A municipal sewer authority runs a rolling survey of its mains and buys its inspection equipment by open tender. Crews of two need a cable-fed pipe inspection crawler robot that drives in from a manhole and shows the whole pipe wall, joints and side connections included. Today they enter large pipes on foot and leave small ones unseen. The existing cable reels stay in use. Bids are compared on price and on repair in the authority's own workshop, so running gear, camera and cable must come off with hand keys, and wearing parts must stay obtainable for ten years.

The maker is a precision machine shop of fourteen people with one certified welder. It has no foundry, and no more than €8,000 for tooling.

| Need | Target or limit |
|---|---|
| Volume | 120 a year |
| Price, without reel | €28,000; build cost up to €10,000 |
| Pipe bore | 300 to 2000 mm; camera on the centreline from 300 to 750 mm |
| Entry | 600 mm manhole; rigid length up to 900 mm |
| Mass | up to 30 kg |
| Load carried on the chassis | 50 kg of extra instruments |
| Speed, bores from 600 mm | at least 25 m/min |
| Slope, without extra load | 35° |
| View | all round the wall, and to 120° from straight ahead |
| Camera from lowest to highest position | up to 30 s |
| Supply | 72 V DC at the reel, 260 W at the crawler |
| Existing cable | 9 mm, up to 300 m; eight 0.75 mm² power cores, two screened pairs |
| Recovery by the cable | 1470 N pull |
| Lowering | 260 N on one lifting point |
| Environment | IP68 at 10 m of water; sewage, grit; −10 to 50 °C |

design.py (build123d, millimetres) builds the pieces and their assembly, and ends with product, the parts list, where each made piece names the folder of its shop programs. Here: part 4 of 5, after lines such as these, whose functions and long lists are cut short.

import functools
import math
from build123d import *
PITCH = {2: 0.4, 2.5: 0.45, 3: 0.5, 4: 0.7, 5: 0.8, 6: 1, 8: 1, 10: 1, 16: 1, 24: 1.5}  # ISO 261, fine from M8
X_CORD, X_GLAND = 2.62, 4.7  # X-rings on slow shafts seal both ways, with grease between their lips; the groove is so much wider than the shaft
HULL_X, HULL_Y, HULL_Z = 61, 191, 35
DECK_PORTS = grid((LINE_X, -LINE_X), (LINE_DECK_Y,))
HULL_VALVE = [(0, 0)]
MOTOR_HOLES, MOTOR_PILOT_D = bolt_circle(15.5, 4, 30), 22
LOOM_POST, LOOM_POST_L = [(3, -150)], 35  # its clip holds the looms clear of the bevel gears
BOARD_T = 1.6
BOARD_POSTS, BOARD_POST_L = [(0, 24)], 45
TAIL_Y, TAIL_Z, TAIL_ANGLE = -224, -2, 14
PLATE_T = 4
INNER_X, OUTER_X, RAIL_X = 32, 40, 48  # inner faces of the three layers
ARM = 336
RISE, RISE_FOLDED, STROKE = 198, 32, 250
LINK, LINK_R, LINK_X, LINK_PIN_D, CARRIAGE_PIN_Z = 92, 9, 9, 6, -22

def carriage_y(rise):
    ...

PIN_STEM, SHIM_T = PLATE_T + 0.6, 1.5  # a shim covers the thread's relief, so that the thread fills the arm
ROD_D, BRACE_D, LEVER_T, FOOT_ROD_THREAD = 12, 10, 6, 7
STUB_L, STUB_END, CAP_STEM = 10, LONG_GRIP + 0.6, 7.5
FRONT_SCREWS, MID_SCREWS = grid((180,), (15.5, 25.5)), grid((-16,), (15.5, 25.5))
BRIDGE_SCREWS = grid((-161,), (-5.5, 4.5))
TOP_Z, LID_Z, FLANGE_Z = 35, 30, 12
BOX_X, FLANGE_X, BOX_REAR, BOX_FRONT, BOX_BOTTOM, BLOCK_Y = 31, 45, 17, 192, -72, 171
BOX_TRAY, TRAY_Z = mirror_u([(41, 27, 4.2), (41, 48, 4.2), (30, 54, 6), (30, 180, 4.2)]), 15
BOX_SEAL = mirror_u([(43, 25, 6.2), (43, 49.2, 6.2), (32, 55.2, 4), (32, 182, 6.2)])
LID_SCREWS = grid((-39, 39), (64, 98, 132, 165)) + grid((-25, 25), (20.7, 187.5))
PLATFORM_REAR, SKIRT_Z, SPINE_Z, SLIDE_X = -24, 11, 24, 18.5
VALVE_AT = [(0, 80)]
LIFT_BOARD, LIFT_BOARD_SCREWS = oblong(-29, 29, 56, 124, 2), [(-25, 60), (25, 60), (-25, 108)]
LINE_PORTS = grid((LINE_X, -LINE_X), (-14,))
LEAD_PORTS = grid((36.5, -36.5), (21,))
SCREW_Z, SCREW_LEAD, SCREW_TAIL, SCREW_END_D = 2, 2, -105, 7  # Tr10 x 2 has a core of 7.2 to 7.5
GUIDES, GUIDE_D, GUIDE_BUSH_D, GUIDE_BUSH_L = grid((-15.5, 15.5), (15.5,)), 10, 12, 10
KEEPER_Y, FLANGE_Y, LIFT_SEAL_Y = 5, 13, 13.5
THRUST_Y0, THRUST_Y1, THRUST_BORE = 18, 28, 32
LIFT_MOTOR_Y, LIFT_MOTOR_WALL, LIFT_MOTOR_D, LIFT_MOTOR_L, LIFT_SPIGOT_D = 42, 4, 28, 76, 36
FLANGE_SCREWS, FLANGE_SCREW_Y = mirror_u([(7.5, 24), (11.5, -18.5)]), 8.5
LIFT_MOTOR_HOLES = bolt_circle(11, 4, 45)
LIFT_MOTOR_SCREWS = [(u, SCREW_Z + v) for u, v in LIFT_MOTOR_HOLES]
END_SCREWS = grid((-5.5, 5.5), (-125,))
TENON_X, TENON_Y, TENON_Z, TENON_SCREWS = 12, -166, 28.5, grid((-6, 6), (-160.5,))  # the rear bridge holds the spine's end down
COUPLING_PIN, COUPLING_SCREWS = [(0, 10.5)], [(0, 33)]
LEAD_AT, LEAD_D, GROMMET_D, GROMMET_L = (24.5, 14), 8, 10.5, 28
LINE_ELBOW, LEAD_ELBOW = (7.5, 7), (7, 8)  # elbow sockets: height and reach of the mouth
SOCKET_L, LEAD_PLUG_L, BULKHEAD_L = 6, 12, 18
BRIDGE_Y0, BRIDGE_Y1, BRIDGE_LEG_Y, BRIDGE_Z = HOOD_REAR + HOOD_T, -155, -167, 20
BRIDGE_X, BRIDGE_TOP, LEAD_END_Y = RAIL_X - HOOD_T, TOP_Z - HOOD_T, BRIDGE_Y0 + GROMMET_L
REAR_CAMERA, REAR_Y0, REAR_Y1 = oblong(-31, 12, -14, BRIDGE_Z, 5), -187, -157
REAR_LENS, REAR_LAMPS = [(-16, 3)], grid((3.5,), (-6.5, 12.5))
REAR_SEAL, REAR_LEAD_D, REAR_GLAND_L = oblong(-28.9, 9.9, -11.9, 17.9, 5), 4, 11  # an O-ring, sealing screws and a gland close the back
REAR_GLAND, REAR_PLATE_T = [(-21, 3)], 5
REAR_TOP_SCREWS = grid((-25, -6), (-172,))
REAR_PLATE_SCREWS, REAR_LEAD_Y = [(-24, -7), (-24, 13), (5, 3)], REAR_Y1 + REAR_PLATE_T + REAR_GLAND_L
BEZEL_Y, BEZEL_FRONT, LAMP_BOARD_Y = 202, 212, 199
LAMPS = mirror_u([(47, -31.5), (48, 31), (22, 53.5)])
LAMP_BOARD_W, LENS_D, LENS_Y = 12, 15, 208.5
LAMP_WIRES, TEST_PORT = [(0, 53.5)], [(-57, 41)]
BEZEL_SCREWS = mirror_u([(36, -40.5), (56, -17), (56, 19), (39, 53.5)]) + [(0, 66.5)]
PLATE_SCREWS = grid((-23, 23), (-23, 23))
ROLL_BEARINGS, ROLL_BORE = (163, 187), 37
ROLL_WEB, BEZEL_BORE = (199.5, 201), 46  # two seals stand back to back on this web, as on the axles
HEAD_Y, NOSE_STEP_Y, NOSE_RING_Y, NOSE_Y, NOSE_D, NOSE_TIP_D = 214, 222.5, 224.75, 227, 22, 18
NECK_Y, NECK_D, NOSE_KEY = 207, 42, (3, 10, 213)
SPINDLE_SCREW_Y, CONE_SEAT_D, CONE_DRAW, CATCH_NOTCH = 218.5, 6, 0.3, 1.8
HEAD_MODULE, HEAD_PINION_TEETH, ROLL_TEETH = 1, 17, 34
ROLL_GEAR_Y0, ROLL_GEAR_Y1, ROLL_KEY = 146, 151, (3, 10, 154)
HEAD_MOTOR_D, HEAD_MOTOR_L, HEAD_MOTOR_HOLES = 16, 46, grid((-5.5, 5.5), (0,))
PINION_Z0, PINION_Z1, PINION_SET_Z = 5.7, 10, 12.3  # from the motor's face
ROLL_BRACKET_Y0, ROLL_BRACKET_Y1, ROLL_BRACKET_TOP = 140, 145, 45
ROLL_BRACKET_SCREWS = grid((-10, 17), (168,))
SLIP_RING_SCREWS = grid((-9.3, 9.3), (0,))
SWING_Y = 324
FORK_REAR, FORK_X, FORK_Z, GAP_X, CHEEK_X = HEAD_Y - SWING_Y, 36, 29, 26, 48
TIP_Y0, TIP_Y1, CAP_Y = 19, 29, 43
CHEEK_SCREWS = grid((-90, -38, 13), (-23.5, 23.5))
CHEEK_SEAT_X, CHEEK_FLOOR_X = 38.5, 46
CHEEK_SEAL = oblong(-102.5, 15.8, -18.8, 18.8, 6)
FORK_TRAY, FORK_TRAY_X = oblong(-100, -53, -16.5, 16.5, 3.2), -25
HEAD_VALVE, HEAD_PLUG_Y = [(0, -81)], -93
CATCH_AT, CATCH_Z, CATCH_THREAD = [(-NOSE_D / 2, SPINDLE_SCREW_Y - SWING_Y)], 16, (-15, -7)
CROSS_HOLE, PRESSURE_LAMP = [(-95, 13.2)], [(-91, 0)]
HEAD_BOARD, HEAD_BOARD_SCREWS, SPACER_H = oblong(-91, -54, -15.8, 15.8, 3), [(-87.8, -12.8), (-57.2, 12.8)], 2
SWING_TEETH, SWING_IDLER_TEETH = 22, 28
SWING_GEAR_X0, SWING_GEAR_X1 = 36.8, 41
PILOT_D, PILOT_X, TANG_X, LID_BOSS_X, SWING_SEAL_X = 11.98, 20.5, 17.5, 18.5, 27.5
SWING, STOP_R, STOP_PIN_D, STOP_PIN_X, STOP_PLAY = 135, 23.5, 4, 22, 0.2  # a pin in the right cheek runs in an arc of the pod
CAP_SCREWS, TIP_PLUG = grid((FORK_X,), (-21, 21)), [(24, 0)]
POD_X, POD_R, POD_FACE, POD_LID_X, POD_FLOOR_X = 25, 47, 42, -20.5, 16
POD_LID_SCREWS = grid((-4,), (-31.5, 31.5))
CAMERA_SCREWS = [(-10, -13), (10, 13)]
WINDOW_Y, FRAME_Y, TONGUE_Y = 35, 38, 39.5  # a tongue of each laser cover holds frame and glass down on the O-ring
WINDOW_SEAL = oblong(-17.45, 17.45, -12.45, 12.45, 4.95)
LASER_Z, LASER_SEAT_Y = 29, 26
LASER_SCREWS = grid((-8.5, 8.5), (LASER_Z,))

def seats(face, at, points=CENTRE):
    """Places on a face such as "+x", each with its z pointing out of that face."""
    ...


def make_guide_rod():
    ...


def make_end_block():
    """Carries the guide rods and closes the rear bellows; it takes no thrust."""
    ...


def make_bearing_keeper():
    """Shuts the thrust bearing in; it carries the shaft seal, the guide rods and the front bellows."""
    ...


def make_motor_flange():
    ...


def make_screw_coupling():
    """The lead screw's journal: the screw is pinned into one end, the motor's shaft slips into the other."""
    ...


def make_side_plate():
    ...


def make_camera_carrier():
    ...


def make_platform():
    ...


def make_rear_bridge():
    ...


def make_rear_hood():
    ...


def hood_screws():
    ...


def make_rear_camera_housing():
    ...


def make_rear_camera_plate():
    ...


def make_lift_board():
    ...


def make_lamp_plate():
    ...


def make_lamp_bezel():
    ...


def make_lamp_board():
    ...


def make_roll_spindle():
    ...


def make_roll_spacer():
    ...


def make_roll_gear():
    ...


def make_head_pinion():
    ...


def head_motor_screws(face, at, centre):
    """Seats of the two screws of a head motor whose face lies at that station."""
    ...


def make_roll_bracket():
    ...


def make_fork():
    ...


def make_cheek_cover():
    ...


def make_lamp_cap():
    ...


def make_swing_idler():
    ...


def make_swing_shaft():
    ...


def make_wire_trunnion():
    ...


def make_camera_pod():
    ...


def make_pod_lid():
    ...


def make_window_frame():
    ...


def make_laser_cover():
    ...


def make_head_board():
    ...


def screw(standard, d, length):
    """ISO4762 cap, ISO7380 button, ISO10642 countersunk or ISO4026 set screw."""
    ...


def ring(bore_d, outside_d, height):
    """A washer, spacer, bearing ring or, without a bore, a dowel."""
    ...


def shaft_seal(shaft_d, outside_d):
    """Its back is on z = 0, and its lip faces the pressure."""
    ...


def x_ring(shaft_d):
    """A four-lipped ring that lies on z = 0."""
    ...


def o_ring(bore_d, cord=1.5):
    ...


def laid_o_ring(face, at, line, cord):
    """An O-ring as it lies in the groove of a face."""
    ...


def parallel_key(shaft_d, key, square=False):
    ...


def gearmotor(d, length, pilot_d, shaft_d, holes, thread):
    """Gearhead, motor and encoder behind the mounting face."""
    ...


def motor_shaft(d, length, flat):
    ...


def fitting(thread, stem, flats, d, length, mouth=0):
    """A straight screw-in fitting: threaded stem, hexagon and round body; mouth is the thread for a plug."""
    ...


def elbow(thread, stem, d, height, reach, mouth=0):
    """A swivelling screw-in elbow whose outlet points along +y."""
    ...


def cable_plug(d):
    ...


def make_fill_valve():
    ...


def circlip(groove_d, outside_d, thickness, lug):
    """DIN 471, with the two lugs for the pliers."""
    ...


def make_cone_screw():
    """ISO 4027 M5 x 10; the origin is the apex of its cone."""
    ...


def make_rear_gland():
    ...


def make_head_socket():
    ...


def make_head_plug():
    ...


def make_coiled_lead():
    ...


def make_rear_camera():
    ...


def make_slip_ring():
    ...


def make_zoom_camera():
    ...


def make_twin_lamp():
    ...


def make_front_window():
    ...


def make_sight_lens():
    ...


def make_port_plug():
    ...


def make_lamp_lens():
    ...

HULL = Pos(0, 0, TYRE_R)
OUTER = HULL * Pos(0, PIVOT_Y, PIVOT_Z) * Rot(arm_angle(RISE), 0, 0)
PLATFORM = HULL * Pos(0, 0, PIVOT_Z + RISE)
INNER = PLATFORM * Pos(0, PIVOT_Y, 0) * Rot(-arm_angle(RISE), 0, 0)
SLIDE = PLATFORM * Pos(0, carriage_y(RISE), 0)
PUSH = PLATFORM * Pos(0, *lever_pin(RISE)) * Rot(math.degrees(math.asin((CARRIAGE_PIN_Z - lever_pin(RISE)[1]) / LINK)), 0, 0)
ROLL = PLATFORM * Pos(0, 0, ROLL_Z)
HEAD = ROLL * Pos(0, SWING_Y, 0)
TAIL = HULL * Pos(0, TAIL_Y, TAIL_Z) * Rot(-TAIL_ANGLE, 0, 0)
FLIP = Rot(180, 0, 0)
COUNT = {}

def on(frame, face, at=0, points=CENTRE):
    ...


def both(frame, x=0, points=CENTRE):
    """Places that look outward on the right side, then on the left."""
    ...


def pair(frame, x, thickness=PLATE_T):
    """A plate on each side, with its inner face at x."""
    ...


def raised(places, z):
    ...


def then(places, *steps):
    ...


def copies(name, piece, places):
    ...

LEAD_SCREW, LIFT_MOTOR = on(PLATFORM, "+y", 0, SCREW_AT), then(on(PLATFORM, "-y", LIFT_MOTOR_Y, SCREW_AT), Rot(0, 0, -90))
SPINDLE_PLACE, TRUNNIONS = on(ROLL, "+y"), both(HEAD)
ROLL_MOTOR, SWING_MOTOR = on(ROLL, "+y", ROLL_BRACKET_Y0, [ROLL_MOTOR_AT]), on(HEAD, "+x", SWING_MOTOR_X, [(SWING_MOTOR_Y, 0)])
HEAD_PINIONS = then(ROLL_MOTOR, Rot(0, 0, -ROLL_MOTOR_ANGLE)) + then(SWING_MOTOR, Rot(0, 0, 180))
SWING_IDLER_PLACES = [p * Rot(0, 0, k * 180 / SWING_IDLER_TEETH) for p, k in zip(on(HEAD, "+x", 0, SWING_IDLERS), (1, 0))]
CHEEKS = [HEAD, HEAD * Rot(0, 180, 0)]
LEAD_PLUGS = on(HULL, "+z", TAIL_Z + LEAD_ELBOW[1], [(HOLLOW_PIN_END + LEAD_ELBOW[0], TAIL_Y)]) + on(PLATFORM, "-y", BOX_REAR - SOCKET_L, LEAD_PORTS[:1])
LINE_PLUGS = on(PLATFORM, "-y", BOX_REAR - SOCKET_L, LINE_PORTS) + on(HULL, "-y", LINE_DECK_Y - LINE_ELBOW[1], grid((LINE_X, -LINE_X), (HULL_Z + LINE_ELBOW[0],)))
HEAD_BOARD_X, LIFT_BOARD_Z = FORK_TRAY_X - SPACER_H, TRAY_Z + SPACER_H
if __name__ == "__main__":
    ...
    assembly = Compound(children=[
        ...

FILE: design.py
        *copies("Thrust bearing inner ring", ring(12, 18.4, 10), raised(LEAD_SCREW, THRUST_Y0)),  # Thrust bearing inner ring
        *copies("Screw coupling", make_screw_coupling(), LEAD_SCREW),  # Screw coupling
        *copies("Coupling pin", ring(0, 3, 14), then(LEAD_SCREW, *seats("+x", -7, COUPLING_PIN))),  # Coupling pin
        *copies("Coupling set screw", screw("ISO4026", 4, 4), then(LEAD_SCREW, *seats("+x", 6.5, COUPLING_SCREWS))),  # Coupling set screw
        *copies("Guide rod", make_guide_rod(), on(PLATFORM, "+y", 0, GUIDES)),  # Guide rod
        *copies("End block", make_end_block(), [PLATFORM]),  # End block
        *copies("Bearing keeper", make_bearing_keeper(), [PLATFORM]),  # Bearing keeper
        *copies("Keeper O-ring", o_ring(THRUST_BORE), raised(LEAD_SCREW, FLANGE_Y + 0.4)),  # Keeper O-ring
        *copies("End block screw", screw("ISO4762", 4, 12), on(PLATFORM, "+z", SPINE_Z + 5, END_SCREWS)),  # End block screw
        *copies("Motor flange", make_motor_flange(), [PLATFORM]),  # Motor flange
        *copies("Flange O-ring", o_ring(LIFT_SPIGOT_D), raised(LEAD_SCREW, BOX_REAR + 0.4)),  # Flange O-ring
        *copies("Flange screw", screw("ISO4762", 3, 14), on(PLATFORM, "-y", FLANGE_SCREW_Y, FLANGE_SCREWS)),  # Flange screw
        *copies("Lift shaft seal", x_ring(15), raised(LEAD_SCREW, LIFT_SEAL_Y)),  # Lift shaft seal
        *copies("Lift back-up ring", ring(15.1, 15 + X_GLAND, 1.4), raised(LEAD_SCREW, LIFT_SEAL_Y + 2.8)),  # Lift back-up ring
        *copies("Lift motor", gearmotor(LIFT_MOTOR_D, LIFT_MOTOR_L, 15.96, 6, LIFT_MOTOR_HOLES, 3), LIFT_MOTOR),  # Lift motor
        *copies("Lift motor shaft", motor_shaft(6, 18.5, 13), LIFT_MOTOR),  # Lift motor shaft
        *copies("Lift motor screw", screw("ISO4762", 3, 10), on(PLATFORM, "-y", LIFT_MOTOR_Y - LIFT_MOTOR_WALL, LIFT_MOTOR_SCREWS)),  # Lift motor screw
        *copies("Side plate", make_side_plate(), pair(PLATFORM, RAIL_X)),  # Side plate
        *copies("Side plate screw", screw("ISO4762", 4, 10), both(PLATFORM, RAIL_X + PLATE_T, FRONT_SCREWS) + both(PLATFORM, RAIL_X + PLATE_T, MID_SCREWS)),  # Side plate screw
        *copies("Camera carrier", make_camera_carrier(), [PLATFORM]),  # Camera carrier
        *copies("Fill valve", make_fill_valve(), on(HULL, "+z", HULL_Z, HULL_VALVE) + on(PLATFORM, "-z", BOX_BOTTOM, VALVE_AT) + on(HEAD, "+z", FORK_Z, HEAD_VALVE)),  # Fill valve
        *copies("Carrier socket", fitting(8, 5, 10, 9, SOCKET_L, mouth=6), on(PLATFORM, "-y", BOX_REAR, LINE_PORTS)),  # Carrier socket
        *copies("Deck socket", elbow(8, 6, 12, *LINE_ELBOW, mouth=6), then(on(HULL, "+z", HULL_Z, DECK_PORTS), Rot(0, 0, 180))),  # Deck socket
        *copies("Lead penetrator", fitting(8, 7, 11, 11, BULKHEAD_L), on(PLATFORM, "-y", BOX_REAR, LEAD_PORTS[1:])),  # Lead penetrator
        *copies("Lead socket", fitting(8, 7, 11, 10, SOCKET_L, mouth=6), on(PLATFORM, "-y", BOX_REAR, LEAD_PORTS[:1])),  # Lead socket
        *copies("Lift board", make_lift_board(), [PLATFORM * Pos(0, 0, LIFT_BOARD_Z)]),  # Lift board
        *copies("Board spacer", ring(2.2, 4, SPACER_H), on(PLATFORM, "+z", TRAY_Z, LIFT_BOARD_SCREWS) + on(HEAD, "-x", FORK_TRAY_X, HEAD_BOARD_SCREWS)),  # Board spacer
        *copies("Board screw", screw("ISO4762", 2, 8), on(PLATFORM, "+z", LIFT_BOARD_Z + BOARD_T, LIFT_BOARD_SCREWS) + on(HEAD, "-x", HEAD_BOARD_X - BOARD_T, HEAD_BOARD_SCREWS)),  # Board screw
        *copies("Platform", make_platform(), [PLATFORM]),  # Platform
        *copies("Platform O-ring", laid_o_ring("+z", LID_Z, BOX_SEAL, 1.5), [PLATFORM]),  # Platform O-ring
        *copies("Platform screw", screw("ISO10642", 3, 10), on(PLATFORM, "+z", TOP_Z, LID_SCREWS)),  # Platform screw
        *copies("Rear bridge", make_rear_bridge(), [PLATFORM]),  # Rear bridge
        *copies("Bridge screw", screw("ISO4762", 3, 12), both(PLATFORM, RAIL_X + PLATE_T, BRIDGE_SCREWS)),  # Bridge screw
        *copies("Spine screw", screw("ISO10642", 3, 10), on(PLATFORM, "+z", BRIDGE_TOP, TENON_SCREWS)),  # Spine screw
        *copies("Lead grommet", ring(LEAD_D, GROMMET_D + 0.2, GROMMET_L), on(PLATFORM, "+y", BRIDGE_Y0, [LEAD_AT])),  # Lead grommet
        *copies("Coiled lead", make_coiled_lead(), [HULL]),  # Coiled lead
        *copies("Lead plug", cable_plug(11), LEAD_PLUGS),  # Lead plug
        *copies("Line plug", cable_plug(9), LINE_PLUGS),  # Line plug
        *copies("Rear hood", make_rear_hood(), [PLATFORM]),  # Rear hood
        *copies("Hood screw", screw("ISO7380", 3, 6), then([PLATFORM], *hood_screws())),  # Hood screw
        *copies("Rear camera housing", make_rear_camera_housing(), [PLATFORM]),  # Rear camera housing
        *copies("Rear housing screw", screw("ISO4762", 3, 12), on(PLATFORM, "+z", BRIDGE_Z + 7, REAR_TOP_SCREWS)),  # Rear housing screw
        *copies("Rear window", ring(0, 17.8, 2), on(PLATFORM, "+y", REAR_Y0 + 5, REAR_LENS)),  # Rear window
        *copies("Rear lamp window", ring(0, 11.3, 2), on(PLATFORM, "+y", REAR_Y0 + 0.5, REAR_LAMPS)),  # Rear lamp window
        *copies("Rear camera", make_rear_camera(), [PLATFORM]),  # Rear camera
        *copies("Rear camera plate", make_rear_camera_plate(), [PLATFORM]),  # Rear camera plate
        *copies("Rear plate screw", screw("ISO4762", 2.5, 10), on(PLATFORM, "+y", REAR_Y1 + REAR_PLATE_T, REAR_PLATE_SCREWS)),  # Rear plate screw
        *copies("Rear O-ring", laid_o_ring("+y", REAR_Y1, REAR_SEAL, 1.5), [PLATFORM]),  # Rear O-ring
        *copies("Rear gland", make_rear_gland(), on(PLATFORM, "+y", REAR_Y1 + REAR_PLATE_T, REAR_GLAND)),  # Rear gland
        *copies("Lamp plate", make_lamp_plate(), [ROLL]),  # Lamp plate
        *copies("Lamp plate screw", screw("ISO4762", 4, 12), on(ROLL, "+y", BOX_FRONT + 5, PLATE_SCREWS)),  # Lamp plate screw
        *copies("Lamp plate O-ring", o_ring(42), raised(SPINDLE_PLACE, BOX_FRONT + 0.4)),  # Lamp plate O-ring
        *copies("Lamp wire O-ring", o_ring(11), on(ROLL, "+y", BOX_FRONT + 0.4, LAMP_WIRES)),  # Lamp wire O-ring
        *copies("Test port plug", make_port_plug(), on(ROLL, "-y", BOX_FRONT, TEST_PORT)),  # Test port plug
        *copies("Lamp board", make_lamp_board(), [ROLL * Pos(0, LAMP_BOARD_Y, 0) * Rot(-90, 0, 180)]),  # Lamp board
        *copies("Lamp lens", make_lamp_lens(), on(ROLL, "+y", LENS_Y, LAMPS)),  # Lamp lens
        *copies("Lamp bezel", make_lamp_bezel(), [ROLL]),  # Lamp bezel
        *copies("Bezel screw", screw("ISO4762", 2.5, 12), on(ROLL, "+y", BEZEL_FRONT - 3, BEZEL_SCREWS)),  # Bezel screw
        *copies("Roll bearing outer ring", ring(29, 37, 7), [SPINDLE_PLACE[0] * Pos(0, 0, y) for y in ROLL_BEARINGS]),  # Roll bearing outer ring
        *copies("Roll bearing inner ring", ring(25, 28.8, 7), [SPINDLE_PLACE[0] * Pos(0, 0, y) for y in ROLL_BEARINGS]),  # Roll bearing inner ring
        *copies("Roll spacer", make_roll_spacer(), SPINDLE_PLACE),  # Roll spacer
        *copies("Roll seal", shaft_seal(28, 35), then(raised(SPINDLE_PLACE, ROLL_WEB[0]), FLIP)),  # Roll seal
        *copies("Roll dirt seal", shaft_seal(28, 38), raised(SPINDLE_PLACE, ROLL_WEB[1])),  # Roll dirt seal
        *copies("Roll spindle", make_roll_spindle(), SPINDLE_PLACE),  # Roll spindle
        *copies("Spindle O-ring", o_ring(15.7), raised(SPINDLE_PLACE, NOSE_RING_Y)),  # Spindle O-ring
        *copies("Spindle screw", make_cone_screw(), then(CHEEKS, Pos(0, SPINDLE_SCREW_Y - SWING_Y, (NOSE_D - CONE_SEAT_D) / 2 + CONE_DRAW))),  # Spindle screw
        *copies("Head key", parallel_key(NOSE_D, NOSE_KEY), SPINDLE_PLACE),  # Head key
        *copies("Head safety screw with thread lock", screw("ISO4762", 3, 30), on(HEAD, "+z", CATCH_Z, CATCH_AT)),  # Head safety screw with thread lock
        *copies("Head socket", make_head_socket(), raised(SPINDLE_PLACE, NOSE_Y)),  # Head socket
        *copies("Head plug", make_head_plug(), raised(SPINDLE_PLACE, NOSE_Y)),  # Head plug
        *copies("Roll gear", make_roll_gear(), SPINDLE_PLACE),  # Roll gear
        *copies("Roll key", parallel_key(20, ROLL_KEY), SPINDLE_PLACE),  # Roll key
        *copies("Roll circlip", circlip(19, 24.2, 1.2, 4), raised(SPINDLE_PLACE, ROLL_GEAR_Y0 - 1.25)),  # Roll circlip
        *copies("Roll bracket", make_roll_bracket(), [ROLL]),  # Roll bracket
        *copies("Roll bracket screw", screw("ISO4762", 3, 10), on(ROLL, "+z", ROLL_BRACKET_TOP, ROLL_BRACKET_SCREWS)),  # Roll bracket screw
        *copies("Slip ring", make_slip_ring(), raised(SPINDLE_PLACE, ROLL_BRACKET_Y0)),  # Slip ring
        *copies("Slip ring rotor", ring(0, 7.9, 18), raised(SPINDLE_PLACE, ROLL_BRACKET_Y0 - 7.9)),  # Slip ring rotor
        *copies("Slip ring screw", screw("ISO4762", 2, 5), on(ROLL, "-y", ROLL_BRACKET_Y0 - 2, SLIP_RING_SCREWS)),  # Slip ring screw
        *copies("Head motor", gearmotor(HEAD_MOTOR_D, HEAD_MOTOR_L, 5, 3, HEAD_MOTOR_HOLES, 2), ROLL_MOTOR + SWING_MOTOR),  # Head motor
        *copies("Head motor shaft", motor_shaft(3, 14.5, 8), HEAD_PINIONS),  # Head motor shaft
        *copies("Head motor screw", screw("ISO4762", 2, 6), then(ROLL_MOTOR + SWING_MOTOR, *head_motor_screws("+z", 0, (0, 0)))),  # Head motor screw
        *copies("Head pinion", make_head_pinion(), HEAD_PINIONS),  # Head pinion
        *copies("Pinion set screw", screw("ISO4026", 3, 4), then(HEAD_PINIONS, *seats("+y", 5, [(0, PINION_SET_Z)]))),  # Pinion set screw
        *copies("Fork", make_fork(), [HEAD]),  # Fork
        *copies("Fork plug screw", screw("ISO7380", 5, 6), both(HEAD, CHEEK_X, TIP_PLUG)),  # Fork plug screw
        *copies("Head board", make_head_board(), on(HEAD, "-x", HEAD_BOARD_X)),  # Head board
        *copies("Cheek cover", make_cheek_cover(), CHEEKS),  # Cheek cover
        *copies("Cheek O-ring", laid_o_ring("+x", FORK_X, CHEEK_SEAL, 1.5), CHEEKS),  # Cheek O-ring
        *copies("Cheek screw", screw("ISO4762", 2.5, 8), both(HEAD, CHEEK_SEAT_X, CHEEK_SCREWS)),  # Cheek screw
        *copies("Pressure lamp", make_sight_lens(), on(HEAD, "+x", CHEEK_FLOOR_X, PRESSURE_LAMP)),  # Pressure lamp
        *copies("Cheek plug", make_sight_lens(), on(HEAD, "-x", -CHEEK_FLOOR_X, PRESSURE_LAMP)),  # Cheek plug
        *copies("Lamp cap", make_lamp_cap(), CHEEKS),  # Lamp cap
        *copies("Twin lamp", make_twin_lamp(), CHEEKS),  # Twin lamp
        *copies("Lamp cap screw", screw("ISO4762", 3, 16), then(CHEEKS, *seats("+y", CAP_Y - 3.5, CAP_SCREWS))),  # Lamp cap screw
        *copies("Swing bearing outer ring", ring(15, 21, 5), raised(TRUNNIONS, FORK_X - 5)),  # Swing bearing outer ring
        *copies("Swing bearing inner ring", ring(12, 14.9, 5), raised(TRUNNIONS, FORK_X - 5)),  # Swing bearing inner ring
        *copies("Swing seal", x_ring(12), raised(TRUNNIONS, SWING_SEAL_X)),  # Swing seal
        *copies("Swing back-up ring", ring(12.1, 12 + X_GLAND, 0.7), raised(TRUNNIONS, SWING_SEAL_X + 2.7)),  # Swing back-up ring
        *copies("Thrust washer", ring(12.2, 24, 0.8), raised(TRUNNIONS, POD_X + 0.1)),  # Thrust washer
        *copies("Swing idler", make_swing_idler(), SWING_IDLER_PLACES),  # Swing idler
        *copies("Swing idler pin", ring(0, 4, 16), raised(SWING_IDLER_PLACES, FORK_X - 7)),  # Swing idler pin
        *copies("Swing stop pin", ring(0, STOP_PIN_D, FORK_X - STOP_PIN_X), on(HEAD, "+x", STOP_PIN_X, [(0, STOP_R)])),  # Swing stop pin
        *copies("Swing shaft", make_swing_shaft(), TRUNNIONS[:1]),  # Swing shaft
        *copies("Wire trunnion", make_wire_trunnion(), TRUNNIONS[1:]),  # Wire trunnion
        *copies("Camera pod", make_camera_pod(), [HEAD]),  # Camera pod
        *copies("Pod lid", make_pod_lid(), TRUNNIONS[1:]),  # Pod lid
        *copies("Pod O-ring", o_ring(75.7), raised(TRUNNIONS[1:], 22.55)),  # Pod O-ring
        *copies("Pod lid screw", screw("ISO10642", 3, 10), on(HEAD, "-x", -POD_X, POD_LID_SCREWS)),  # Pod lid screw
        *copies("Zoom camera", make_zoom_camera(), [HEAD]),  # Zoom camera
        *copies("Camera screw", screw("ISO4762", 2, 8), on(HEAD, "+x", POD_FLOOR_X + 5, CAMERA_SCREWS)),  # Camera screw
        *copies("Window O-ring", laid_o_ring("+y", WINDOW_Y, WINDOW_SEAL, 1.5), [HEAD]),  # Window O-ring

        *copies("Front window", make_front_window(), [HEAD]),  # Front window
        *copies("Window frame", make_window_frame(), [HEAD]),  # Window frame
        *copies("Laser", ring(0, 6, 15), then(CHEEKS, *seats("+y", LASER_SEAT_Y - 9, [(0, LASER_Z)]))),  # Laser
        *copies("Laser cover", make_laser_cover(), CHEEKS),  # Laser cover
        *copies("Laser cover screw", screw("ISO4762", 2.5, 8), then(CHEEKS, *seats("+y", LASER_SEAT_Y + 4, LASER_SCREWS))),  # Laser cover screw
    ])

    # ---- Pieces ---------------------------------------------------------------------------------------------------------------
    AL = dict(material="aluminium 6061-T6", finish="anodised aluminium")
    BLACK = dict(material="aluminium 6061-T6", finish="black anodised")
    RIM = dict(material="aluminium 6061-T6", finish="aluminium", inside="black paint")
    SHEET = dict(material="aluminium 5052-H32", finish="anodised aluminium")
    BLACK_SHEET = dict(material="aluminium 5052-H32", finish="black anodised")
    STAINLESS = dict(material="stainless steel 304", finish="stainless steel")
    SHAFT = dict(material="stainless steel 420", finish="stainless steel")
    GEAR = dict(material="alloy steel 42CrMo4", finish="steel")
    BRONZE = dict(material="phosphor bronze", finish="bronze")
    PLATED = dict(material="phosphor bronze", finish="nickel")
    BRASS = dict(material="brass C360", finish="brass")
    TREAD = dict(material="rubber NBR", finish="black rubber")
    BOARD = dict(material="FR4", finish="green plastic")
    DRIVE_MOTOR = "brushed DC gear motor 36 mm, 48 V 100 W, planetary 71:1, 7.3 N m at 88 rpm, with suppressor and encoder"
    LIFT_GEARMOTOR = "brushed DC gear motor 28 mm, 24 V 20 W, planetary 64:1, 0.85 N m at 90 rpm and 0.6 A, with suppressor and encoder"
    HEAD_GEARMOTOR = "brushed DC gear motor 16 mm, 12 V 3 W, planetary 370:1, 0.45 N m at 20 rpm, with suppressor and encoder"
    SCREW_SET = "stainless lead screw Tr10 x 2, one end turned to 7 mm and cross-drilled, with bronze flange nut"
    SLIP_RING = "capsule slip ring 12.5 mm with flange, 8 ways, 2 A, for HD video"
    TYRE_SET = "pneumatic tyre 9 x 3.50-4 with inner tube"
    CONNECTOR = "underwater bulkhead socket M16 x 1, 12 pins, 5 A"

    def made(folder, kind, **more):
        return dict(folder=folder, **kind, **more)

    def unit(name, grams, finish="stainless steel", **more):
        return dict(bought=name, grams=grams, finish=finish, **more)

    def steel(name, **more):
        return dict(bought=name, material="stainless steel 420", finish="stainless steel", **more)

    def hardened(name, **more):
        return dict(bought=name, material="bearing steel 100Cr6", finish="steel", **more)

    def carburised(name):
        return dict(bought=f"{name}, case-hardened to 60 HRC", material="case-hardening steel 16MnCr5", finish="steel")

    def clip(size):
        return dict(bought=f"circlip DIN 471, {size}", material="spring steel", finish="blackened steel")

    def a2(name):
        return dict(bought=name, material="stainless steel 304", finish="stainless steel")

    def sealing(head, d, length):
        return a2(f"sealing screw M{d} x {length}, {head} head with an O-ring under it") | {"threads": stem(d, length)}

    def rubber(name):
        return dict(bought=name, material="rubber NBR", finish="black rubber")

    def glass(name):
        return dict(bought=name, material="glass", finish="clear")

    def point(frame, x=0, y=0, z=0):
        return [round(v, 3) for v in (frame * Pos(x, y, z)).position]

    def heading(frame, x=0, y=0, z=0):
        return [round(v, 5) for v in (frame * Pos(x, y, z)).position - frame.position]

    def threads(places, d, depth, male=False):
        return [{"male": male, "d": d, "pitch": PITCH[d], "from": point(p), "to": point(p, z=-depth)} for p in places]

    def stem(d, length):
        return threads(seats("+z", 0), d, length, True)

    pieces = {
        "Hull": made("hull", AL),
        "Belly lid": made("belly_lid", AL),
        "Belly O-ring": rubber("O-ring 187 x 2"),
        "Belly screw": a2("ISO10642 M3x10"),
        "Gear cover": made("gear_cover", AL),
        "Gear cover O-ring": rubber("O-ring 237 x 2"),
        "Gear cover screw": a2("ISO7380 M4x12"),
        "Gear cover dowel": a2("ISO2338 4x12"),
        "Axle carrier": made("axle_carrier", AL),
        "Carrier O-ring": rubber("O-ring 41 x 1.5"),
        "Carrier screw": a2("ISO7380 M4x16"),
        "Inboard bearing outer ring": {"bought": "BEARING 6902"},
        "Inboard bearing inner ring": {"bought": "BEARING 6902"},
        "Outboard bearing outer ring": {"bought": "BEARING 6003"},
        "Outboard bearing inner ring": {"bought": "BEARING 6003"},
        "Axle seal": rubber("pressure-type radial shaft seal 17 x 28 x 5, 5 bar"),
        "Axle dirt seal": rubber("pressure-type radial shaft seal 17 x 28 x 5, 5 bar, with stainless spring"),
        "Drive axle": made("drive_axle", SHAFT),
        "Axle": made("axle", SHAFT),
        "Axle gear": made("axle_gear", GEAR),
        "Gear key": steel("parallel key DIN 6885 A 5 x 5 x 14"),
        "Idler gear": made("idler_gear", GEAR),
        "Idler needle bearing": hardened("drawn cup needle bearing HK0810, 8 x 12 x 10", grams=3),
        "Idler pin": hardened("hardened and ground pin ISO 8734, 8 h6 x 20, 60 HRC"),
        "Bevel wheel": carburised("lapped bevel gear, module 1.5, 34 teeth, bore 13 with keyway"),
        "Bevel key": steel("parallel key DIN 6885 B 5 x 5 x 16"),
        "Bevel washer": steel("shaft end washer 4.3 x 18 x 2"),
        "Bevel screw with thread lock": a2("ISO7380 M4x10"),
        "Bevel pinion": carburised("lapped bevel pinion with ground 15 h5 shank, module 1.5, 17 teeth, bore 8 with keyway"),
        "Pinion key": steel("parallel key DIN 6885 A 3 x 3 x 16"),
        "Pinion needle bearing": hardened("drawn cup needle bearing HK1512, 15 x 21 x 12", grams=11),
        "Pinion thrust washer": hardened("thrust washer AS1528, 15 x 28 x 1"),
        "Pinion circlip": clip("15 x 1"),
        "Motor bulkhead": made("motor_bulkhead", AL),
        "Drive motor": unit(DRIVE_MOTOR, 560, threads=threads(seats("+z", 0, MOTOR_HOLES), 3, 7.5)),
        "Drive motor shaft": unit(DRIVE_MOTOR, 20),
        "Drive motor screw": a2("ISO4762 M3x8"),
        "Motor adapter": made("motor_adapter", AL),
        "Adapter screw": a2("ISO4762 M3x10"),
        "Bulkhead screw": a2("ISO4762 M4x12"),
        "Bulkhead tie screw": a2("ISO4762 M4x40"),
        "Bulkhead dowel": steel("pull dowel ISO 8735, 6 m6 x 16, with M4 puller thread and air flat"),
        "Loom post": steel("hexagon standoff M3 x 35, male and female", threads=stem(3, 5) + threads(seats("+z", LOOM_POST_L), 3, 7)),
        "Loom clip": {"bought": "P-clip for 5 mm cables, M3", "material": "PA6", "finish": "black plastic"},
        "Loom clip screw": a2("ISO4762 M3x6"),
        "Drive board": made("drive_board", BOARD),
        "Post shim": steel("shim ring DIN 988, 3 x 6 x 1"),
        "Board post": steel("hexagon standoff M3 x 45, male and female", threads=stem(3, 6) + threads(seats("+z", BOARD_POST_L), 3, 7)),
        "Drive board screw": a2("ISO4762 M3x6"),
        "Wheel key": steel("parallel key DIN 6885 A 5 x 5 x 20"),
        "Wheel hub": made("wheel_hub", BLACK),
        "Small tread": made("small_tread", TREAD),
        "Wheel drive pin": a2("ISO2338 5x12"),
        "Hub extender": made("hub_extender", AL),
        "Wheel washer": steel("shaft end washer 6.4 x 22 x 3"),
        "Wheel screw with thread lock": a2("ISO4762 M6x20"),
        "Inner rim": made("inner_rim", BLACK),
        "Spoked rim": made("spoked_rim", RIM),
        "Tyre": unit(TYRE_SET, 800, "black rubber", material="rubber NR"),
        "Tyre valve": unit(TYRE_SET, 40, "black rubber", material="rubber NR"),
        "Rim bolt": a2("ISO4762 M6x20"),
        "Lowering hook": made("lowering_hook", STAINLESS),
        "Hook screw": a2("ISO10642 M4x18"),
        "Guard loop": made("guard_loop", STAINLESS),
        "Guard tab": made("guard_tab", STAINLESS),
        "Core plug": steel("sealing disc 6 x 2"),
        "Guard screw": a2("ISO10642 M4x10"),
        "Right tail bracket": made("right_tail_bracket", AL),
        "Left tail bracket": made("left_tail_bracket", AL),
        "Tail bracket screw": a2("shoulder screw ISO 7379, 5 x 8, thread M4") | {"threads": threads(seats("+z", -8), 4, 8, True)},
        "Passage O-ring": {"bought": "ORING 7x1.5"},
        "Passage liner": unit("thin-wall PTFE sleeve 6.4 x 7 x 44", 1, "white plastic", material="PTFE"),
        "Hollow pin": made("hollow_pin", SHAFT),
        "Lead elbow": unit("underwater elbow bulkhead socket M10 x 1, 5 pins, with leads", 18,
                           threads=stem(10, 6) + threads(seats("+y", LEAD_ELBOW[1], [(0, LEAD_ELBOW[0])]), 6, 5)),
        "Tail body": made("tail_body", AL),
        "Tail seal": rubber("double-acting rotary X-ring seal 12.37 x 2.62"),
        "Tail cover": made("tail_cover", AL),
        "Tail O-ring": rubber("O-ring 40 x 1.5"),
        "Tail cover screw": a2("ISO10642 M3x8"),
        "Tail pin": made("tail_pin", STAINLESS),
        "Tail clamp screw": unit("knurled thumb screw M5 x 10, stainless, with a plastic knob", 4, "black plastic", threads=threads(seats("+z", 4), 5, 10, True)),
        "Tail lock nut": a2("ISO4035 M5"),
        "Tether socket": unit(CONNECTOR, 35, threads=stem(16, 6) + threads(seats("+z", 11.5), 24, 8, True)),
        "Tether plug": unit("underwater cable plug, 12 pins, potted onto the tether", 40),
        "Plug shell": made("plug_shell", AL),
        "Shell screw": a2("ISO4762 M3x6"),
        "Shell lock screw": a2("socket cap screw M2.5 x 5 with a nylon tip") | {"threads": stem(2.5, 5)},
        "Tether guard coil": made("tether_guard_coil", STAINLESS),
        "Coil set screw": a2("ISO4026 M3x6"),
        "Tether sleeve": unit("silicone hose 12 x 20", 60, "#ecd0d0 plastic", material="silicone"),
        "Lower rail": made("lower_rail", STAINLESS),
        "Rail foot": made("rail_foot", STAINLESS),
        "Rail screw": a2("ISO4762 M4x12"),
        "Lift rest": steel("hexagon standoff M5 x 15, male and female", threads=stem(5, 8)),
        "Outer arm": made("outer_arm", STAINLESS, threads=threads(seats("+x", PLATE_T, [(ARM / 2, 0), (ARM, 0)]), 6, PLATE_T)),
        "Foot rod": made("foot_rod", STAINLESS, threads=threads(seats("+z", OUTER_X + PLATE_T) + seats("-z", -OUTER_X - PLATE_T), 6, FOOT_ROD_THREAD)),
        "Brace rod": made("brace_rod", STAINLESS),
        "Inner arm": made("inner_arm", STAINLESS),
        "Lever rod": made("lever_rod", STAINLESS),
        "Lift lever": made("lift_lever", STAINLESS),
        "Lever bush": unit("dry-running polymer plain bearing 6 x 8 x 6, for use under water", 0.2, "grey plastic", material="PPS-GF40"),
        "Short pin": made("short_pin", SHAFT, threads=stem(6, PIN_STEM)),
        "Short roller": made("short_roller", PLATED),
        "Long pin": made("long_pin", STAINLESS, threads=threads(seats("+z", STUB_END), 5, CAP_STEM + 1.5)),
        "Pin cap": made("pin_cap", STAINLESS, threads=stem(5, CAP_STEM)),
        "Long roller": made("long_roller", PLATED),
        "Pivot bush": made("pivot_bush", PLATED),
        "Pin shim": steel("shim ring DIN 988, 6 x 12 x 1.5"),
        "Push link": made("push_link", AL),
        "Lever pin": a2("ISO2338 6x18"),
        "Lift carriage": made("lift_carriage", AL),
        "Guide bush": unit("dry-running polymer plain bearing 10 x 12 x 10, for use under water", 0.6, "grey plastic", material="PPS-GF40"),
        "Carriage pin": a2("ISO2338 6x35"),
        "Link set screw": a2("ISO4026 M3x4"),
        "Lead nut": unit(SCREW_SET, 26, "brass"),
        "Lead nut screw": a2("shoulder screw 4 x 3, thread M3") | {"threads": stem(3, 7)},
        "Lead screw": unit(SCREW_SET, 58),
        "Front bellows": rubber("round bellows 16 x 24, 20 to 93 long, with cuff clamps, front"),
        "Rear bellows": rubber("round bellows 16 x 24, 20 to 93 long, with cuff clamps, rear"),
        "Thrust circlip": clip("12 x 1"),
        "Thrust bearing outer ring": {"bought": "BEARING 6201"},
        "Thrust bearing inner ring": {"bought": "BEARING 6201"},
        "Screw coupling": made("screw_coupling", SHAFT),
        "Coupling pin": a2("ISO2338 3x14"),
        "Coupling set screw": a2("ISO4026 M4x4"),
        "Guide rod": steel("hardened and ground stainless linear shaft 10 h6 x 135, 54 HRC"),
        "End block": made("end_block", AL),
        "Bearing keeper": made("bearing_keeper", AL),
        "Keeper O-ring": {"bought": "ORING 32x1.5"},
        "End block screw": a2("ISO4762 M4x12"),
        "Motor flange": made("motor_flange", AL),
        "Flange O-ring": {"bought": "ORING 36x1.5"},
        "Flange screw": a2("ISO4762 M3x14"),
        "Lift shaft seal": rubber("double-acting rotary X-ring seal 15.54 x 2.62"),
        "Lift back-up ring": unit("PTFE back-up ring 15 x 19.7 x 1.4", 0.4, "white plastic", material="PTFE"),
        "Lift motor": unit(LIFT_GEARMOTOR, 200, threads=threads(seats("+z", 0, LIFT_MOTOR_HOLES), 3, 7.5)),
        "Lift motor shaft": unit(LIFT_GEARMOTOR, 8),
        "Lift motor screw": a2("ISO4762 M3x10"),
        "Side plate": made("side_plate", STAINLESS),
        "Side plate screw": a2("ISO4762 M4x10"),
        "Camera carrier": made("camera_carrier", AL),
        "Fill valve": unit("gas fill valve M8 x 1 with 1 bar relief and sealing cap", 11, threads=stem(8, 8)),
        "Carrier socket": unit("underwater bulkhead socket M8 x 1, 3 pins, 4 A, with leads", 6, threads=stem(8, 5) + threads(seats("+z", SOCKET_L), 6, 5)),
        "Deck socket": unit("underwater elbow bulkhead socket M8 x 1, 3 pins, 4 A, with leads", 10,
                            threads=stem(8, 6) + threads(seats("+y", LINE_ELBOW[1], [(0, LINE_ELBOW[0])]), 6, 5)),
        "Line plug": unit("underwater cable plug with coupling screw, 3 pins, moulded onto a blue line", 4, threads=stem(6, 4.5)),
        "Lead penetrator": unit("underwater penetrator M8 x 1, potted onto its lead", 10, threads=stem(8, 7)),
        "Lead socket": unit("underwater bulkhead socket M8 x 1, 5 pins, with leads", 7, threads=stem(8, 7) + threads(seats("+z", SOCKET_L), 6, 5)),
        "Lift board": made("lift_board", BOARD),
        "Board spacer": steel("spacer sleeve 2.2 x 4 x 2"),
        "Board screw": a2("ISO4762 M2x8"),
        "Platform": made("platform", AL),
        "Platform O-ring": rubber("O-ring 147 x 1.5"),
        "Platform screw": a2("ISO10642 M3x10"),
        "Rear bridge": made("rear_bridge", AL),
        "Bridge screw": a2("ISO4762 M3x12"),
        "Spine screw": a2("ISO10642 M3x10"),
        "Lead grommet": rubber("split cable sleeve 8 x 10.7 x 28"),
        "Coiled lead": unit("retractile PUR cord, two screened twisted pairs of 100 ohms, 8 mm", 45, "#ff7a14 plastic", material="TPU"),
        "Lead plug": unit("underwater cable plug with coupling screw, 5 pins, moulded onto the coiled lead", 5, threads=stem(6, 4.5)),
        "Rear hood": made("rear_hood", SHEET),
        "Hood screw": a2("ISO7380 M3x6"),
        "Rear camera housing": made("rear_camera_housing", AL),
        "Rear housing screw": a2("ISO4762 M3x12"),
        "Rear window": glass("glass disc 17.8 x 2"),
        "Rear lamp window": glass("glass disc 11.3 x 2"),
        "Rear camera": unit("potted rear view camera with two LEDs and lead, 12 V 3 W", 22, "black plastic"),
        "Rear camera plate": made("rear_camera_plate", SHEET),
        "Rear plate screw": sealing("socket cap", 2.5, 10),
        "Rear O-ring": rubber("O-ring 39 x 1.5"),
        "Rear gland": unit("stainless cable gland M8 x 1 with O-ring, IP68 to 5 bar, for a 4 mm cable", 8, threads=stem(8, REAR_PLATE_T)),
        "Lamp plate": made("lamp_plate", AL),
        "Lamp plate screw": a2("ISO4762 M4x12"),
        "Lamp plate O-ring": {"bought": "ORING 42x1.5"},
        "Lamp wire O-ring": {"bought": "ORING 11x1.5"},
        "Test port plug": unit("knurled sealing plug M4", 1, "black plastic", threads=stem(4, 5)),
        "Lamp board": made("lamp_board", BOARD),
        "Lamp lens": glass("LED collimator lens, 15 mm"),
        "Lamp bezel": made("lamp_bezel", AL),
        "Bezel screw": a2("ISO4762 M2.5x12"),
        "Roll bearing outer ring": {"bought": "BEARING 6805"},
        "Roll bearing inner ring": {"bought": "BEARING 6805"},
        "Roll spacer": made("roll_spacer", AL),
        "Roll seal": rubber("pressure-type radial shaft seal 28 x 35 x 5, 5 bar"),
        "Roll dirt seal": rubber("pressure-type radial shaft seal 28 x 38 x 5, 5 bar, with stainless spring"),
        "Roll spindle": made("roll_spindle", SHAFT),
        "Spindle O-ring": rubber("O-ring 15.5 x 1.5"),
        "Spindle screw": a2("cone-point set screw ISO 4027, M5 x 10, with a nylon thread lock patch") | {"threads": threads(seats("+z", 10.6), 5, 8, True)},
        "Head key": steel("parallel key DIN 6885 A 3 x 3 x 10"),
        "Head safety screw with thread lock": a2("ISO4762 M3x30"),
        "Head socket": unit("gas-tight keyed socket insert 12 mm, 8 contacts, 2 A, with solder cups", 3, "black plastic"),
        "Head plug": unit("gas-tight keyed pin insert 10 mm, 8 pins, 2 A, with leads", 2, "black plastic"),
        "Roll gear": made("roll_gear", BRASS),
        "Roll key": steel("parallel key DIN 6885 A 3 x 3 x 10"),
        "Roll circlip": clip("20 x 1.2"),
        "Roll bracket": made("roll_bracket", AL),
        "Roll bracket screw": a2("ISO4762 M3x10"),
        "Slip ring": unit(SLIP_RING, 9, "black plastic"),
        "Slip ring rotor": unit(SLIP_RING, 3, "black plastic"),
        "Slip ring screw": a2("ISO4762 M2x5"),
        "Head motor": unit(HEAD_GEARMOTOR, 42, threads=threads(seats("+z", 0, HEAD_MOTOR_HOLES), 2, 5)),
        "Head motor shaft": unit(HEAD_GEARMOTOR, 1),
        "Head motor screw": a2("ISO4762 M2x6"),
        "Head pinion": made("head_pinion", STAINLESS),
        "Pinion set screw": a2("ISO4026 M3x4"),
        "Fork": made("fork", AL),
        "Fork plug screw": a2("ISO7380 M5x6"),
        "Head board": made("head_board", BOARD),
        "Cheek cover": made("cheek_cover", AL),
        "Cheek O-ring": rubber("O-ring 94 x 1.5"),
        "Cheek screw": a2("ISO4762 M2.5x8"),
        "Pressure lamp": dict(bought="potted green LED indicator 5 mm with solder tags, 3.3 V", material="PC", finish="#50e0a0 plastic"),
        "Cheek plug": dict(bought="blanking plug 5 mm", material="PC", finish="black plastic"),
        "Lamp cap": made("lamp_cap", AL),
        "Twin lamp": unit("potted twin LED lamp with reflectors and leads, 2 x 2 W", 7, "chrome"),
        "Lamp cap screw": a2("ISO4762 M3x16"),
        "Swing bearing outer ring": {"bought": "BEARING 6801"},
        "Swing bearing inner ring": {"bought": "BEARING 6801"},
        "Swing seal": rubber("double-acting rotary X-ring seal 12.37 x 2.62"),
        "Swing back-up ring": unit("PTFE back-up ring 12 x 16.7 x 0.7", 0.2, "white plastic", material="PTFE"),
        "Thrust washer": unit("PTFE thrust washer 12 x 24 x 0.8", 1, "white plastic", material="PTFE"),
        "Swing idler": made("swing_idler", BRASS),
        "Swing idler pin": a2("ISO2338 4x16"),
        "Swing stop pin": a2("ISO2338 4x14"),
        "Swing shaft": made("swing_shaft", SHAFT),
        "Wire trunnion": made("wire_trunnion", SHAFT),
        "Camera pod": made("camera_pod", AL),
        "Pod lid": made("pod_lid", AL),
        "Pod O-ring": rubber("O-ring 75 x 1.5"),
        "Pod lid screw": sealing("countersunk socket", 3, 10),
        "Zoom camera": unit("block camera 1920 x 1080, 10x optical zoom, with demister, 12 V 4 W", 85, "black plastic", threads=threads(seats("+x", POD_FLOOR_X, CAMERA_SCREWS), 2, 4)),
        "Camera screw": sealing("socket cap", 2, 8),
        "Window O-ring": rubber("O-ring 34 x 1.5"),
        "Front window": glass("toughened coated glass window 36.7 x 26.7 x 3"),
        "Window frame": made("window_frame", BLACK_SHEET),
        "Laser": unit("potted laser pointer module 6 x 15 with solder tags, 650 nm 1 mW, 12 V", 2, "brass"),
        "Laser cover": made("laser_cover", AL),
        "Laser cover screw": a2("ISO4762 M2.5x8"),
    }

    def some(name, *numbers):
        return [f"{name}-{n}" for n in numbers]

    def every(*names):
        return [f"{name}-{n + 1}" for name in names for n in range(COUNT[name])]

    def nth(n, *names):
        return [f"{name}-{n}" for name in names]

    def share(name, k, of=2):
        """The k-th of equal shares of a piece's copies."""
        size = COUNT[name] // of
        return every(name)[k * size:(k + 1) * size]

    def joined(kind, name, to):
        """Joins each copy of a piece to its share of the other piece's copies."""
        return [[copy, f"{to}-{k * COUNT[to] // COUNT[name] + 1}", kind] for k, copy in enumerate(every(name))]

    X, Y, Z = [1, 0, 0], [0, 1, 0], [0, 0, 1]
    LEFT, BACK, DOWN = [-1, 0, 0], [0, -1, 0], [0, 0, -1]
    ASTERN = heading(TAIL, y=-1)

    def hinge(name, base, moves, place, axis=X, **more):
        return {"name": name, "type": "hinge", "on": base, "moves": moves, "at": point(place), "axis": axis, **more}

    def mesh(follows, drive, ratio, between, **more):
        return {"follows": follows, "drive": drive, "ratio": ratio, "between": between, **more}

    def put(names, coming=None, travel=40, **more):
        return {"put": [names] if isinstance(names, str) else names, **({"from": coming, "travel": travel} if coming else {}), **more}

    def group(name, *steps):
        return {"group": name, "steps": list(steps)}

    # ---- What moves as one, and what is fast to what --------------------------------------------------------------------------
    bodies = {
        "hull": ["Hull-1"],
        "tail": every("Tail body", "Tail seal", "Tail cover", "Tail O-ring", "Tail cover screw", "Tail pin", "Tether socket", "Tether plug", "Plug shell",
                      "Shell screw", "Shell lock screw", "Tether guard coil", "Coil set screw", "Tether sleeve"),
        "outer arms": every("Outer arm", "Foot rod", "Brace rod", "Short pin", "Short roller", "Pin shim"),
        "inner arms": every("Inner arm", "Lever rod", "Lift lever", "Lever bush", "Long pin", "Pin cap", "Long roller"),
        "platform": every("Side plate", "Side plate screw", "Camera carrier", "Carrier socket", "Lead socket", "Lead penetrator", "Lift board", "Platform",
                          "Platform O-ring", "Platform screw", "Rear bridge", "Bridge screw", "Lead grommet", "Rear hood", "Hood screw", "Rear camera housing",
                          "Rear housing screw", "Rear window", "Rear lamp window", "Rear camera", "Rear camera plate", "Rear plate screw", "Lamp plate",
                          "Lamp plate screw", "Lamp plate O-ring", "Lamp wire O-ring", "Lamp board", "Lamp lens", "Lamp bezel", "Bezel screw",
                          "Roll bearing outer ring", "Roll spacer", "Roll seal", "Roll bracket", "Roll bracket screw", "Slip ring", "Slip ring screw",
                          "Thrust bearing outer ring", "Guide rod", "End block", "End block screw", "Motor flange", "Flange O-ring", "Flange screw",
                          "Lift shaft seal", "Lift motor", "Lift motor screw", "Test port plug", "Bearing keeper", "Keeper O-ring", "Pivot bush",
                          "Lift back-up ring", "Roll dirt seal", "Spine screw", "Rear O-ring", "Rear gland")
        + some("Board spacer", 1, 2, 3) + some("Board screw", 1, 2, 3) + ["Head motor-1", "Fill valve-2", "Lead plug-2"] + share("Head motor screw", 0)
        + share("Line plug", 0),
        "carriage": every("Lift carriage", "Guide bush", "Carriage pin", "Lead nut", "Lead nut screw") + ["Link set screw-1"],
        "push link": every("Push link", "Lever pin") + ["Link set screw-2"],
        "lead screw": every("Lead screw", "Coupling pin", "Thrust circlip", "Thrust bearing inner ring", "Screw coupling", "Coupling set screw", "Lift motor shaft"),
        "fork": every("Roll spindle", "Roll bearing inner ring", "Spindle O-ring", "Spindle screw", "Roll gear", "Roll key", "Roll circlip", "Slip ring rotor",
                      "Fork", "Fork plug screw", "Head board", "Cheek cover", "Cheek O-ring", "Cheek screw", "Lamp cap", "Twin lamp", "Lamp cap screw",
                      "Swing bearing outer ring", "Swing seal", "Swing idler pin", "Swing stop pin", "Pressure lamp", "Cheek plug", "Head socket", "Head plug",
                      "Swing back-up ring", "Head key", "Head safety screw with thread lock")
        + some("Board spacer", 4, 5) + some("Board screw", 4, 5) + ["Head motor-2", "Fill valve-3"] + share("Head motor screw", 1),
        "pod": every("Camera pod", "Pod lid", "Pod O-ring", "Pod lid screw", "Zoom camera", "Camera screw", "Window O-ring", "Front window", "Window frame", "Laser",
                     "Laser cover", "Laser cover screw", "Swing shaft", "Wire trunnion", "Swing bearing inner ring", "Thrust washer"),
        "roll pinion": nth(1, "Head pinion", "Head motor shaft", "Pinion set screw"),
        "swing pinion": nth(2, "Head pinion", "Head motor shaft", "Pinion set screw"),
        "swing idler 1": ["Swing idler-1"],
        "swing idler 2": ["Swing idler-2"],
    }
    # The scissor's pins and caps, the screws of the motors, the lead nut and the guard, and all set screws go in with thread lock.
    # Gears, needle bearings, seal lips and the lead screw's bellows are packed with lithium EP grease, NLGI 2.
    joins = (
        # TIG welds
        joined("weld", "Rail foot", "Lower rail") + joined("weld", "Guard tab", "Guard loop") + joined("weld", "Outer arm", "Foot rod")
        + joined("weld", "Outer arm", "Brace rod") + joined("weld", "Inner arm", "Lever rod") + joined("weld", "Lift lever", "Lever rod")
        + joined("weld", "Long pin", "Inner arm")
        # Bearings, seals and bushes; both trunnions slide in their bearings, and the cheek cover shuts the driven one in
        + joined("press", "Pinion needle bearing", "Motor bulkhead") + joined("press", "Guide bush", "Lift carriage") + joined("press", "Passage liner", "Hull")
        + joined("press", "Axle seal", "Axle carrier") + joined("press", "Idler needle bearing", "Idler gear") + joined("press", "Pivot bush", "Side plate")
        + joined("press", "Tail pin", "Tail cover") + joined("press", "Tail seal", "Tail body") + joined("press", "Tether sleeve", "Tether plug")
        + joined("press", "Lift shaft seal", "Bearing keeper") + joined("press", "Coupling pin", "Screw coupling") + joined("press", "Lever bush", "Lift lever")
        + joined("press", "Bulkhead dowel", "Hull") + joined("press", "Gear cover dowel", "Hull") + joined("press", "Idler pin", "Hull")
        + joined("press", "Axle dirt seal", "Axle carrier") + joined("press", "Roll dirt seal", "Lamp plate")
        + joined("press", "Lead grommet", "Rear bridge") + joined("press", "Roll seal", "Lamp plate")
        + joined("press", "Roll bearing outer ring", "Camera carrier") + joined("press", "Swing bearing outer ring", "Fork")
        + joined("press", "Swing seal", "Fork") + joined("press", "Roll bearing inner ring", "Roll spindle")
        # Pins that are tight in their holes, each shut in by a cover; both stand at their nominal size
        + joined("press", "Swing idler pin", "Fork") + joined("press", "Swing stop pin", "Fork")
        # Retaining compound holds and seals these
        + joined("glue", "Hollow pin", "Right tail bracket") + joined("glue", "Core plug", "Hull") + joined("glue", "Wire trunnion", "Pod lid")
        # Treads are bonded; the rear panes, lenses, lamps, contact inserts and the slip ring's rotor are bedded in sealant
        + joined("glue", "Small tread", "Wheel hub") + joined("glue", "Rear window", "Rear camera housing")
        + joined("glue", "Rear lamp window", "Rear camera housing") + joined("glue", "Lamp board", "Lamp plate") + joined("glue", "Lamp lens", "Lamp bezel")
        + joined("glue", "Head socket", "Roll spindle") + joined("glue", "Head plug", "Fork") + joined("glue", "Laser", "Camera pod")
        + joined("glue", "Twin lamp", "Lamp cap") + joined("glue", "Slip ring rotor", "Roll spindle")
        + [["Pressure lamp-1", "Cheek cover-1", "glue"], ["Cheek plug-1", "Cheek cover-2", "glue"]]
        # Bezel and lamp caps are screwed down on liquid gasket, which seals and carries nothing
        + joined("glue", "Lamp bezel", "Lamp plate") + joined("glue", "Lamp cap", "Fork") + joined("glue", "Rear camera", "Rear camera housing")
    )

    # ---- Lift and head axes ---------------------------------------------------------------------------------------------------
    LIFT_RANGE = [round(carriage_y(RISE) - carriage_y(rise), 2) for rise in (RISE_FOLDED, RISE_FOLDED + STROKE)]
    joints = [
        hinge("outer arms", "hull", "outer arms", OUTER),
        hinge("inner arms", "outer arms", "inner arms", OUTER * Pos(0, ARM / 2, 0)),
        hinge("platform", "inner arms", "platform", INNER),
        {"name": "lift", "type": "slide", "on": "platform", "moves": "carriage", "at": point(SLIDE, z=SCREW_Z), "axis": BACK, "range": LIFT_RANGE},
        hinge("push link", "carriage", "push link", SLIDE * Pos(0, 0, CARRIAGE_PIN_Z)),
        hinge("lead screw", "platform", "lead screw", LEAD_SCREW[0], Y),
        hinge("head roll", "platform", "fork", ROLL * Pos(0, BOX_FRONT, 0), Y),
        hinge("roll pinion", "platform", "roll pinion", ROLL_MOTOR[0], Y),
        hinge("head swing", "fork", "pod", HEAD, range=[-SWING, SWING]),
        *[hinge(f"swing idler {k + 1}", "fork", f"swing idler {k + 1}", place) for k, place in enumerate(raised(SWING_IDLER_PLACES, SWING_GEAR_X1))],
        hinge("swing pinion", "fork", "swing pinion", SWING_MOTOR[0]),
        hinge("tail", "hull", "tail", TAIL, LEFT, range=[-TAIL_ANGLE, 90 - TAIL_ANGLE], holds_by=["Tail clamp screw-1", "Tail pin-1"]),
    ]
    loops = [
        {"type": "slot", "between": ["hull", "inner arms"], "at": point(INNER, y=ARM), "axis": X, "along": Y},
        {"type": "slot", "between": ["platform", "outer arms"], "at": point(OUTER, y=ARM), "axis": X, "along": Y},
        {"between": ["push link", "inner arms"], "at": point(PUSH), "axis": X},
    ]
    stops = [{"joint": "lift", "at": LIFT_RANGE[0], "between": ["Camera carrier-1", "Lift rest-1"]},
             {"joint": "lift", "at": LIFT_RANGE[1], "between": ["Short roller-2", "Side plate-1"]}]
    stops += [{"joint": "head swing", "at": end, "between": ["Camera pod-1", "Swing stop pin-1"]} for end in (-SWING, SWING)]
    stops += [{"joint": "tail", "at": end, "between": ["Tail body-1", "Hull-1"]} for end in (-TAIL_ANGLE, 90 - TAIL_ANGLE)]
    couples = [
        mesh("lead screw", "lift", 360 / SCREW_LEAD, ["Lead screw-1", "Lead nut-1"], unit=True),
        mesh("roll pinion", "head roll", -ROLL_TEETH / HEAD_PINION_TEETH, ["Head pinion-1", "Roll gear-1"]),
        mesh("swing idler 1", "head swing", -SWING_TEETH / SWING_IDLER_TEETH, ["Swing idler-1", "Swing shaft-1"]),
        mesh("swing idler 2", "swing idler 1", -1, ["Swing idler-2", "Swing idler-1"]),
        mesh("swing pinion", "swing idler 2", -SWING_IDLER_TEETH / HEAD_PINION_TEETH, ["Head pinion-2", "Swing idler-2"]),
    ]
    drives = [
        # The lift's screw takes 1.03 N mm a newton, seal and bearing 0.06 N m: 750 N at 0.85 N m and 0.6 A (56 percent), 1200 N at the limit of 0.87 A
        {"joint": "lift", "by": ["Lift motor-1", "Lift motor shaft-1"], "rated": 750, "peak": 1200, "speed": 3},
        {"joint": "head roll", "by": nth(1, "Head motor", "Head motor shaft"), "rated": 0.85, "peak": 1.3, "speed": 60},
        {"joint": "head swing", "by": nth(2, "Head motor", "Head motor shaft"), "rated": 0.5, "peak": 0.75, "speed": 90},
    ]

    # ---- Wheel drives: each motor turns a rear axle, and a row of gears carries the drive forward -----------------------------
    wheels, gearing_order, wheel_order = [], [], []
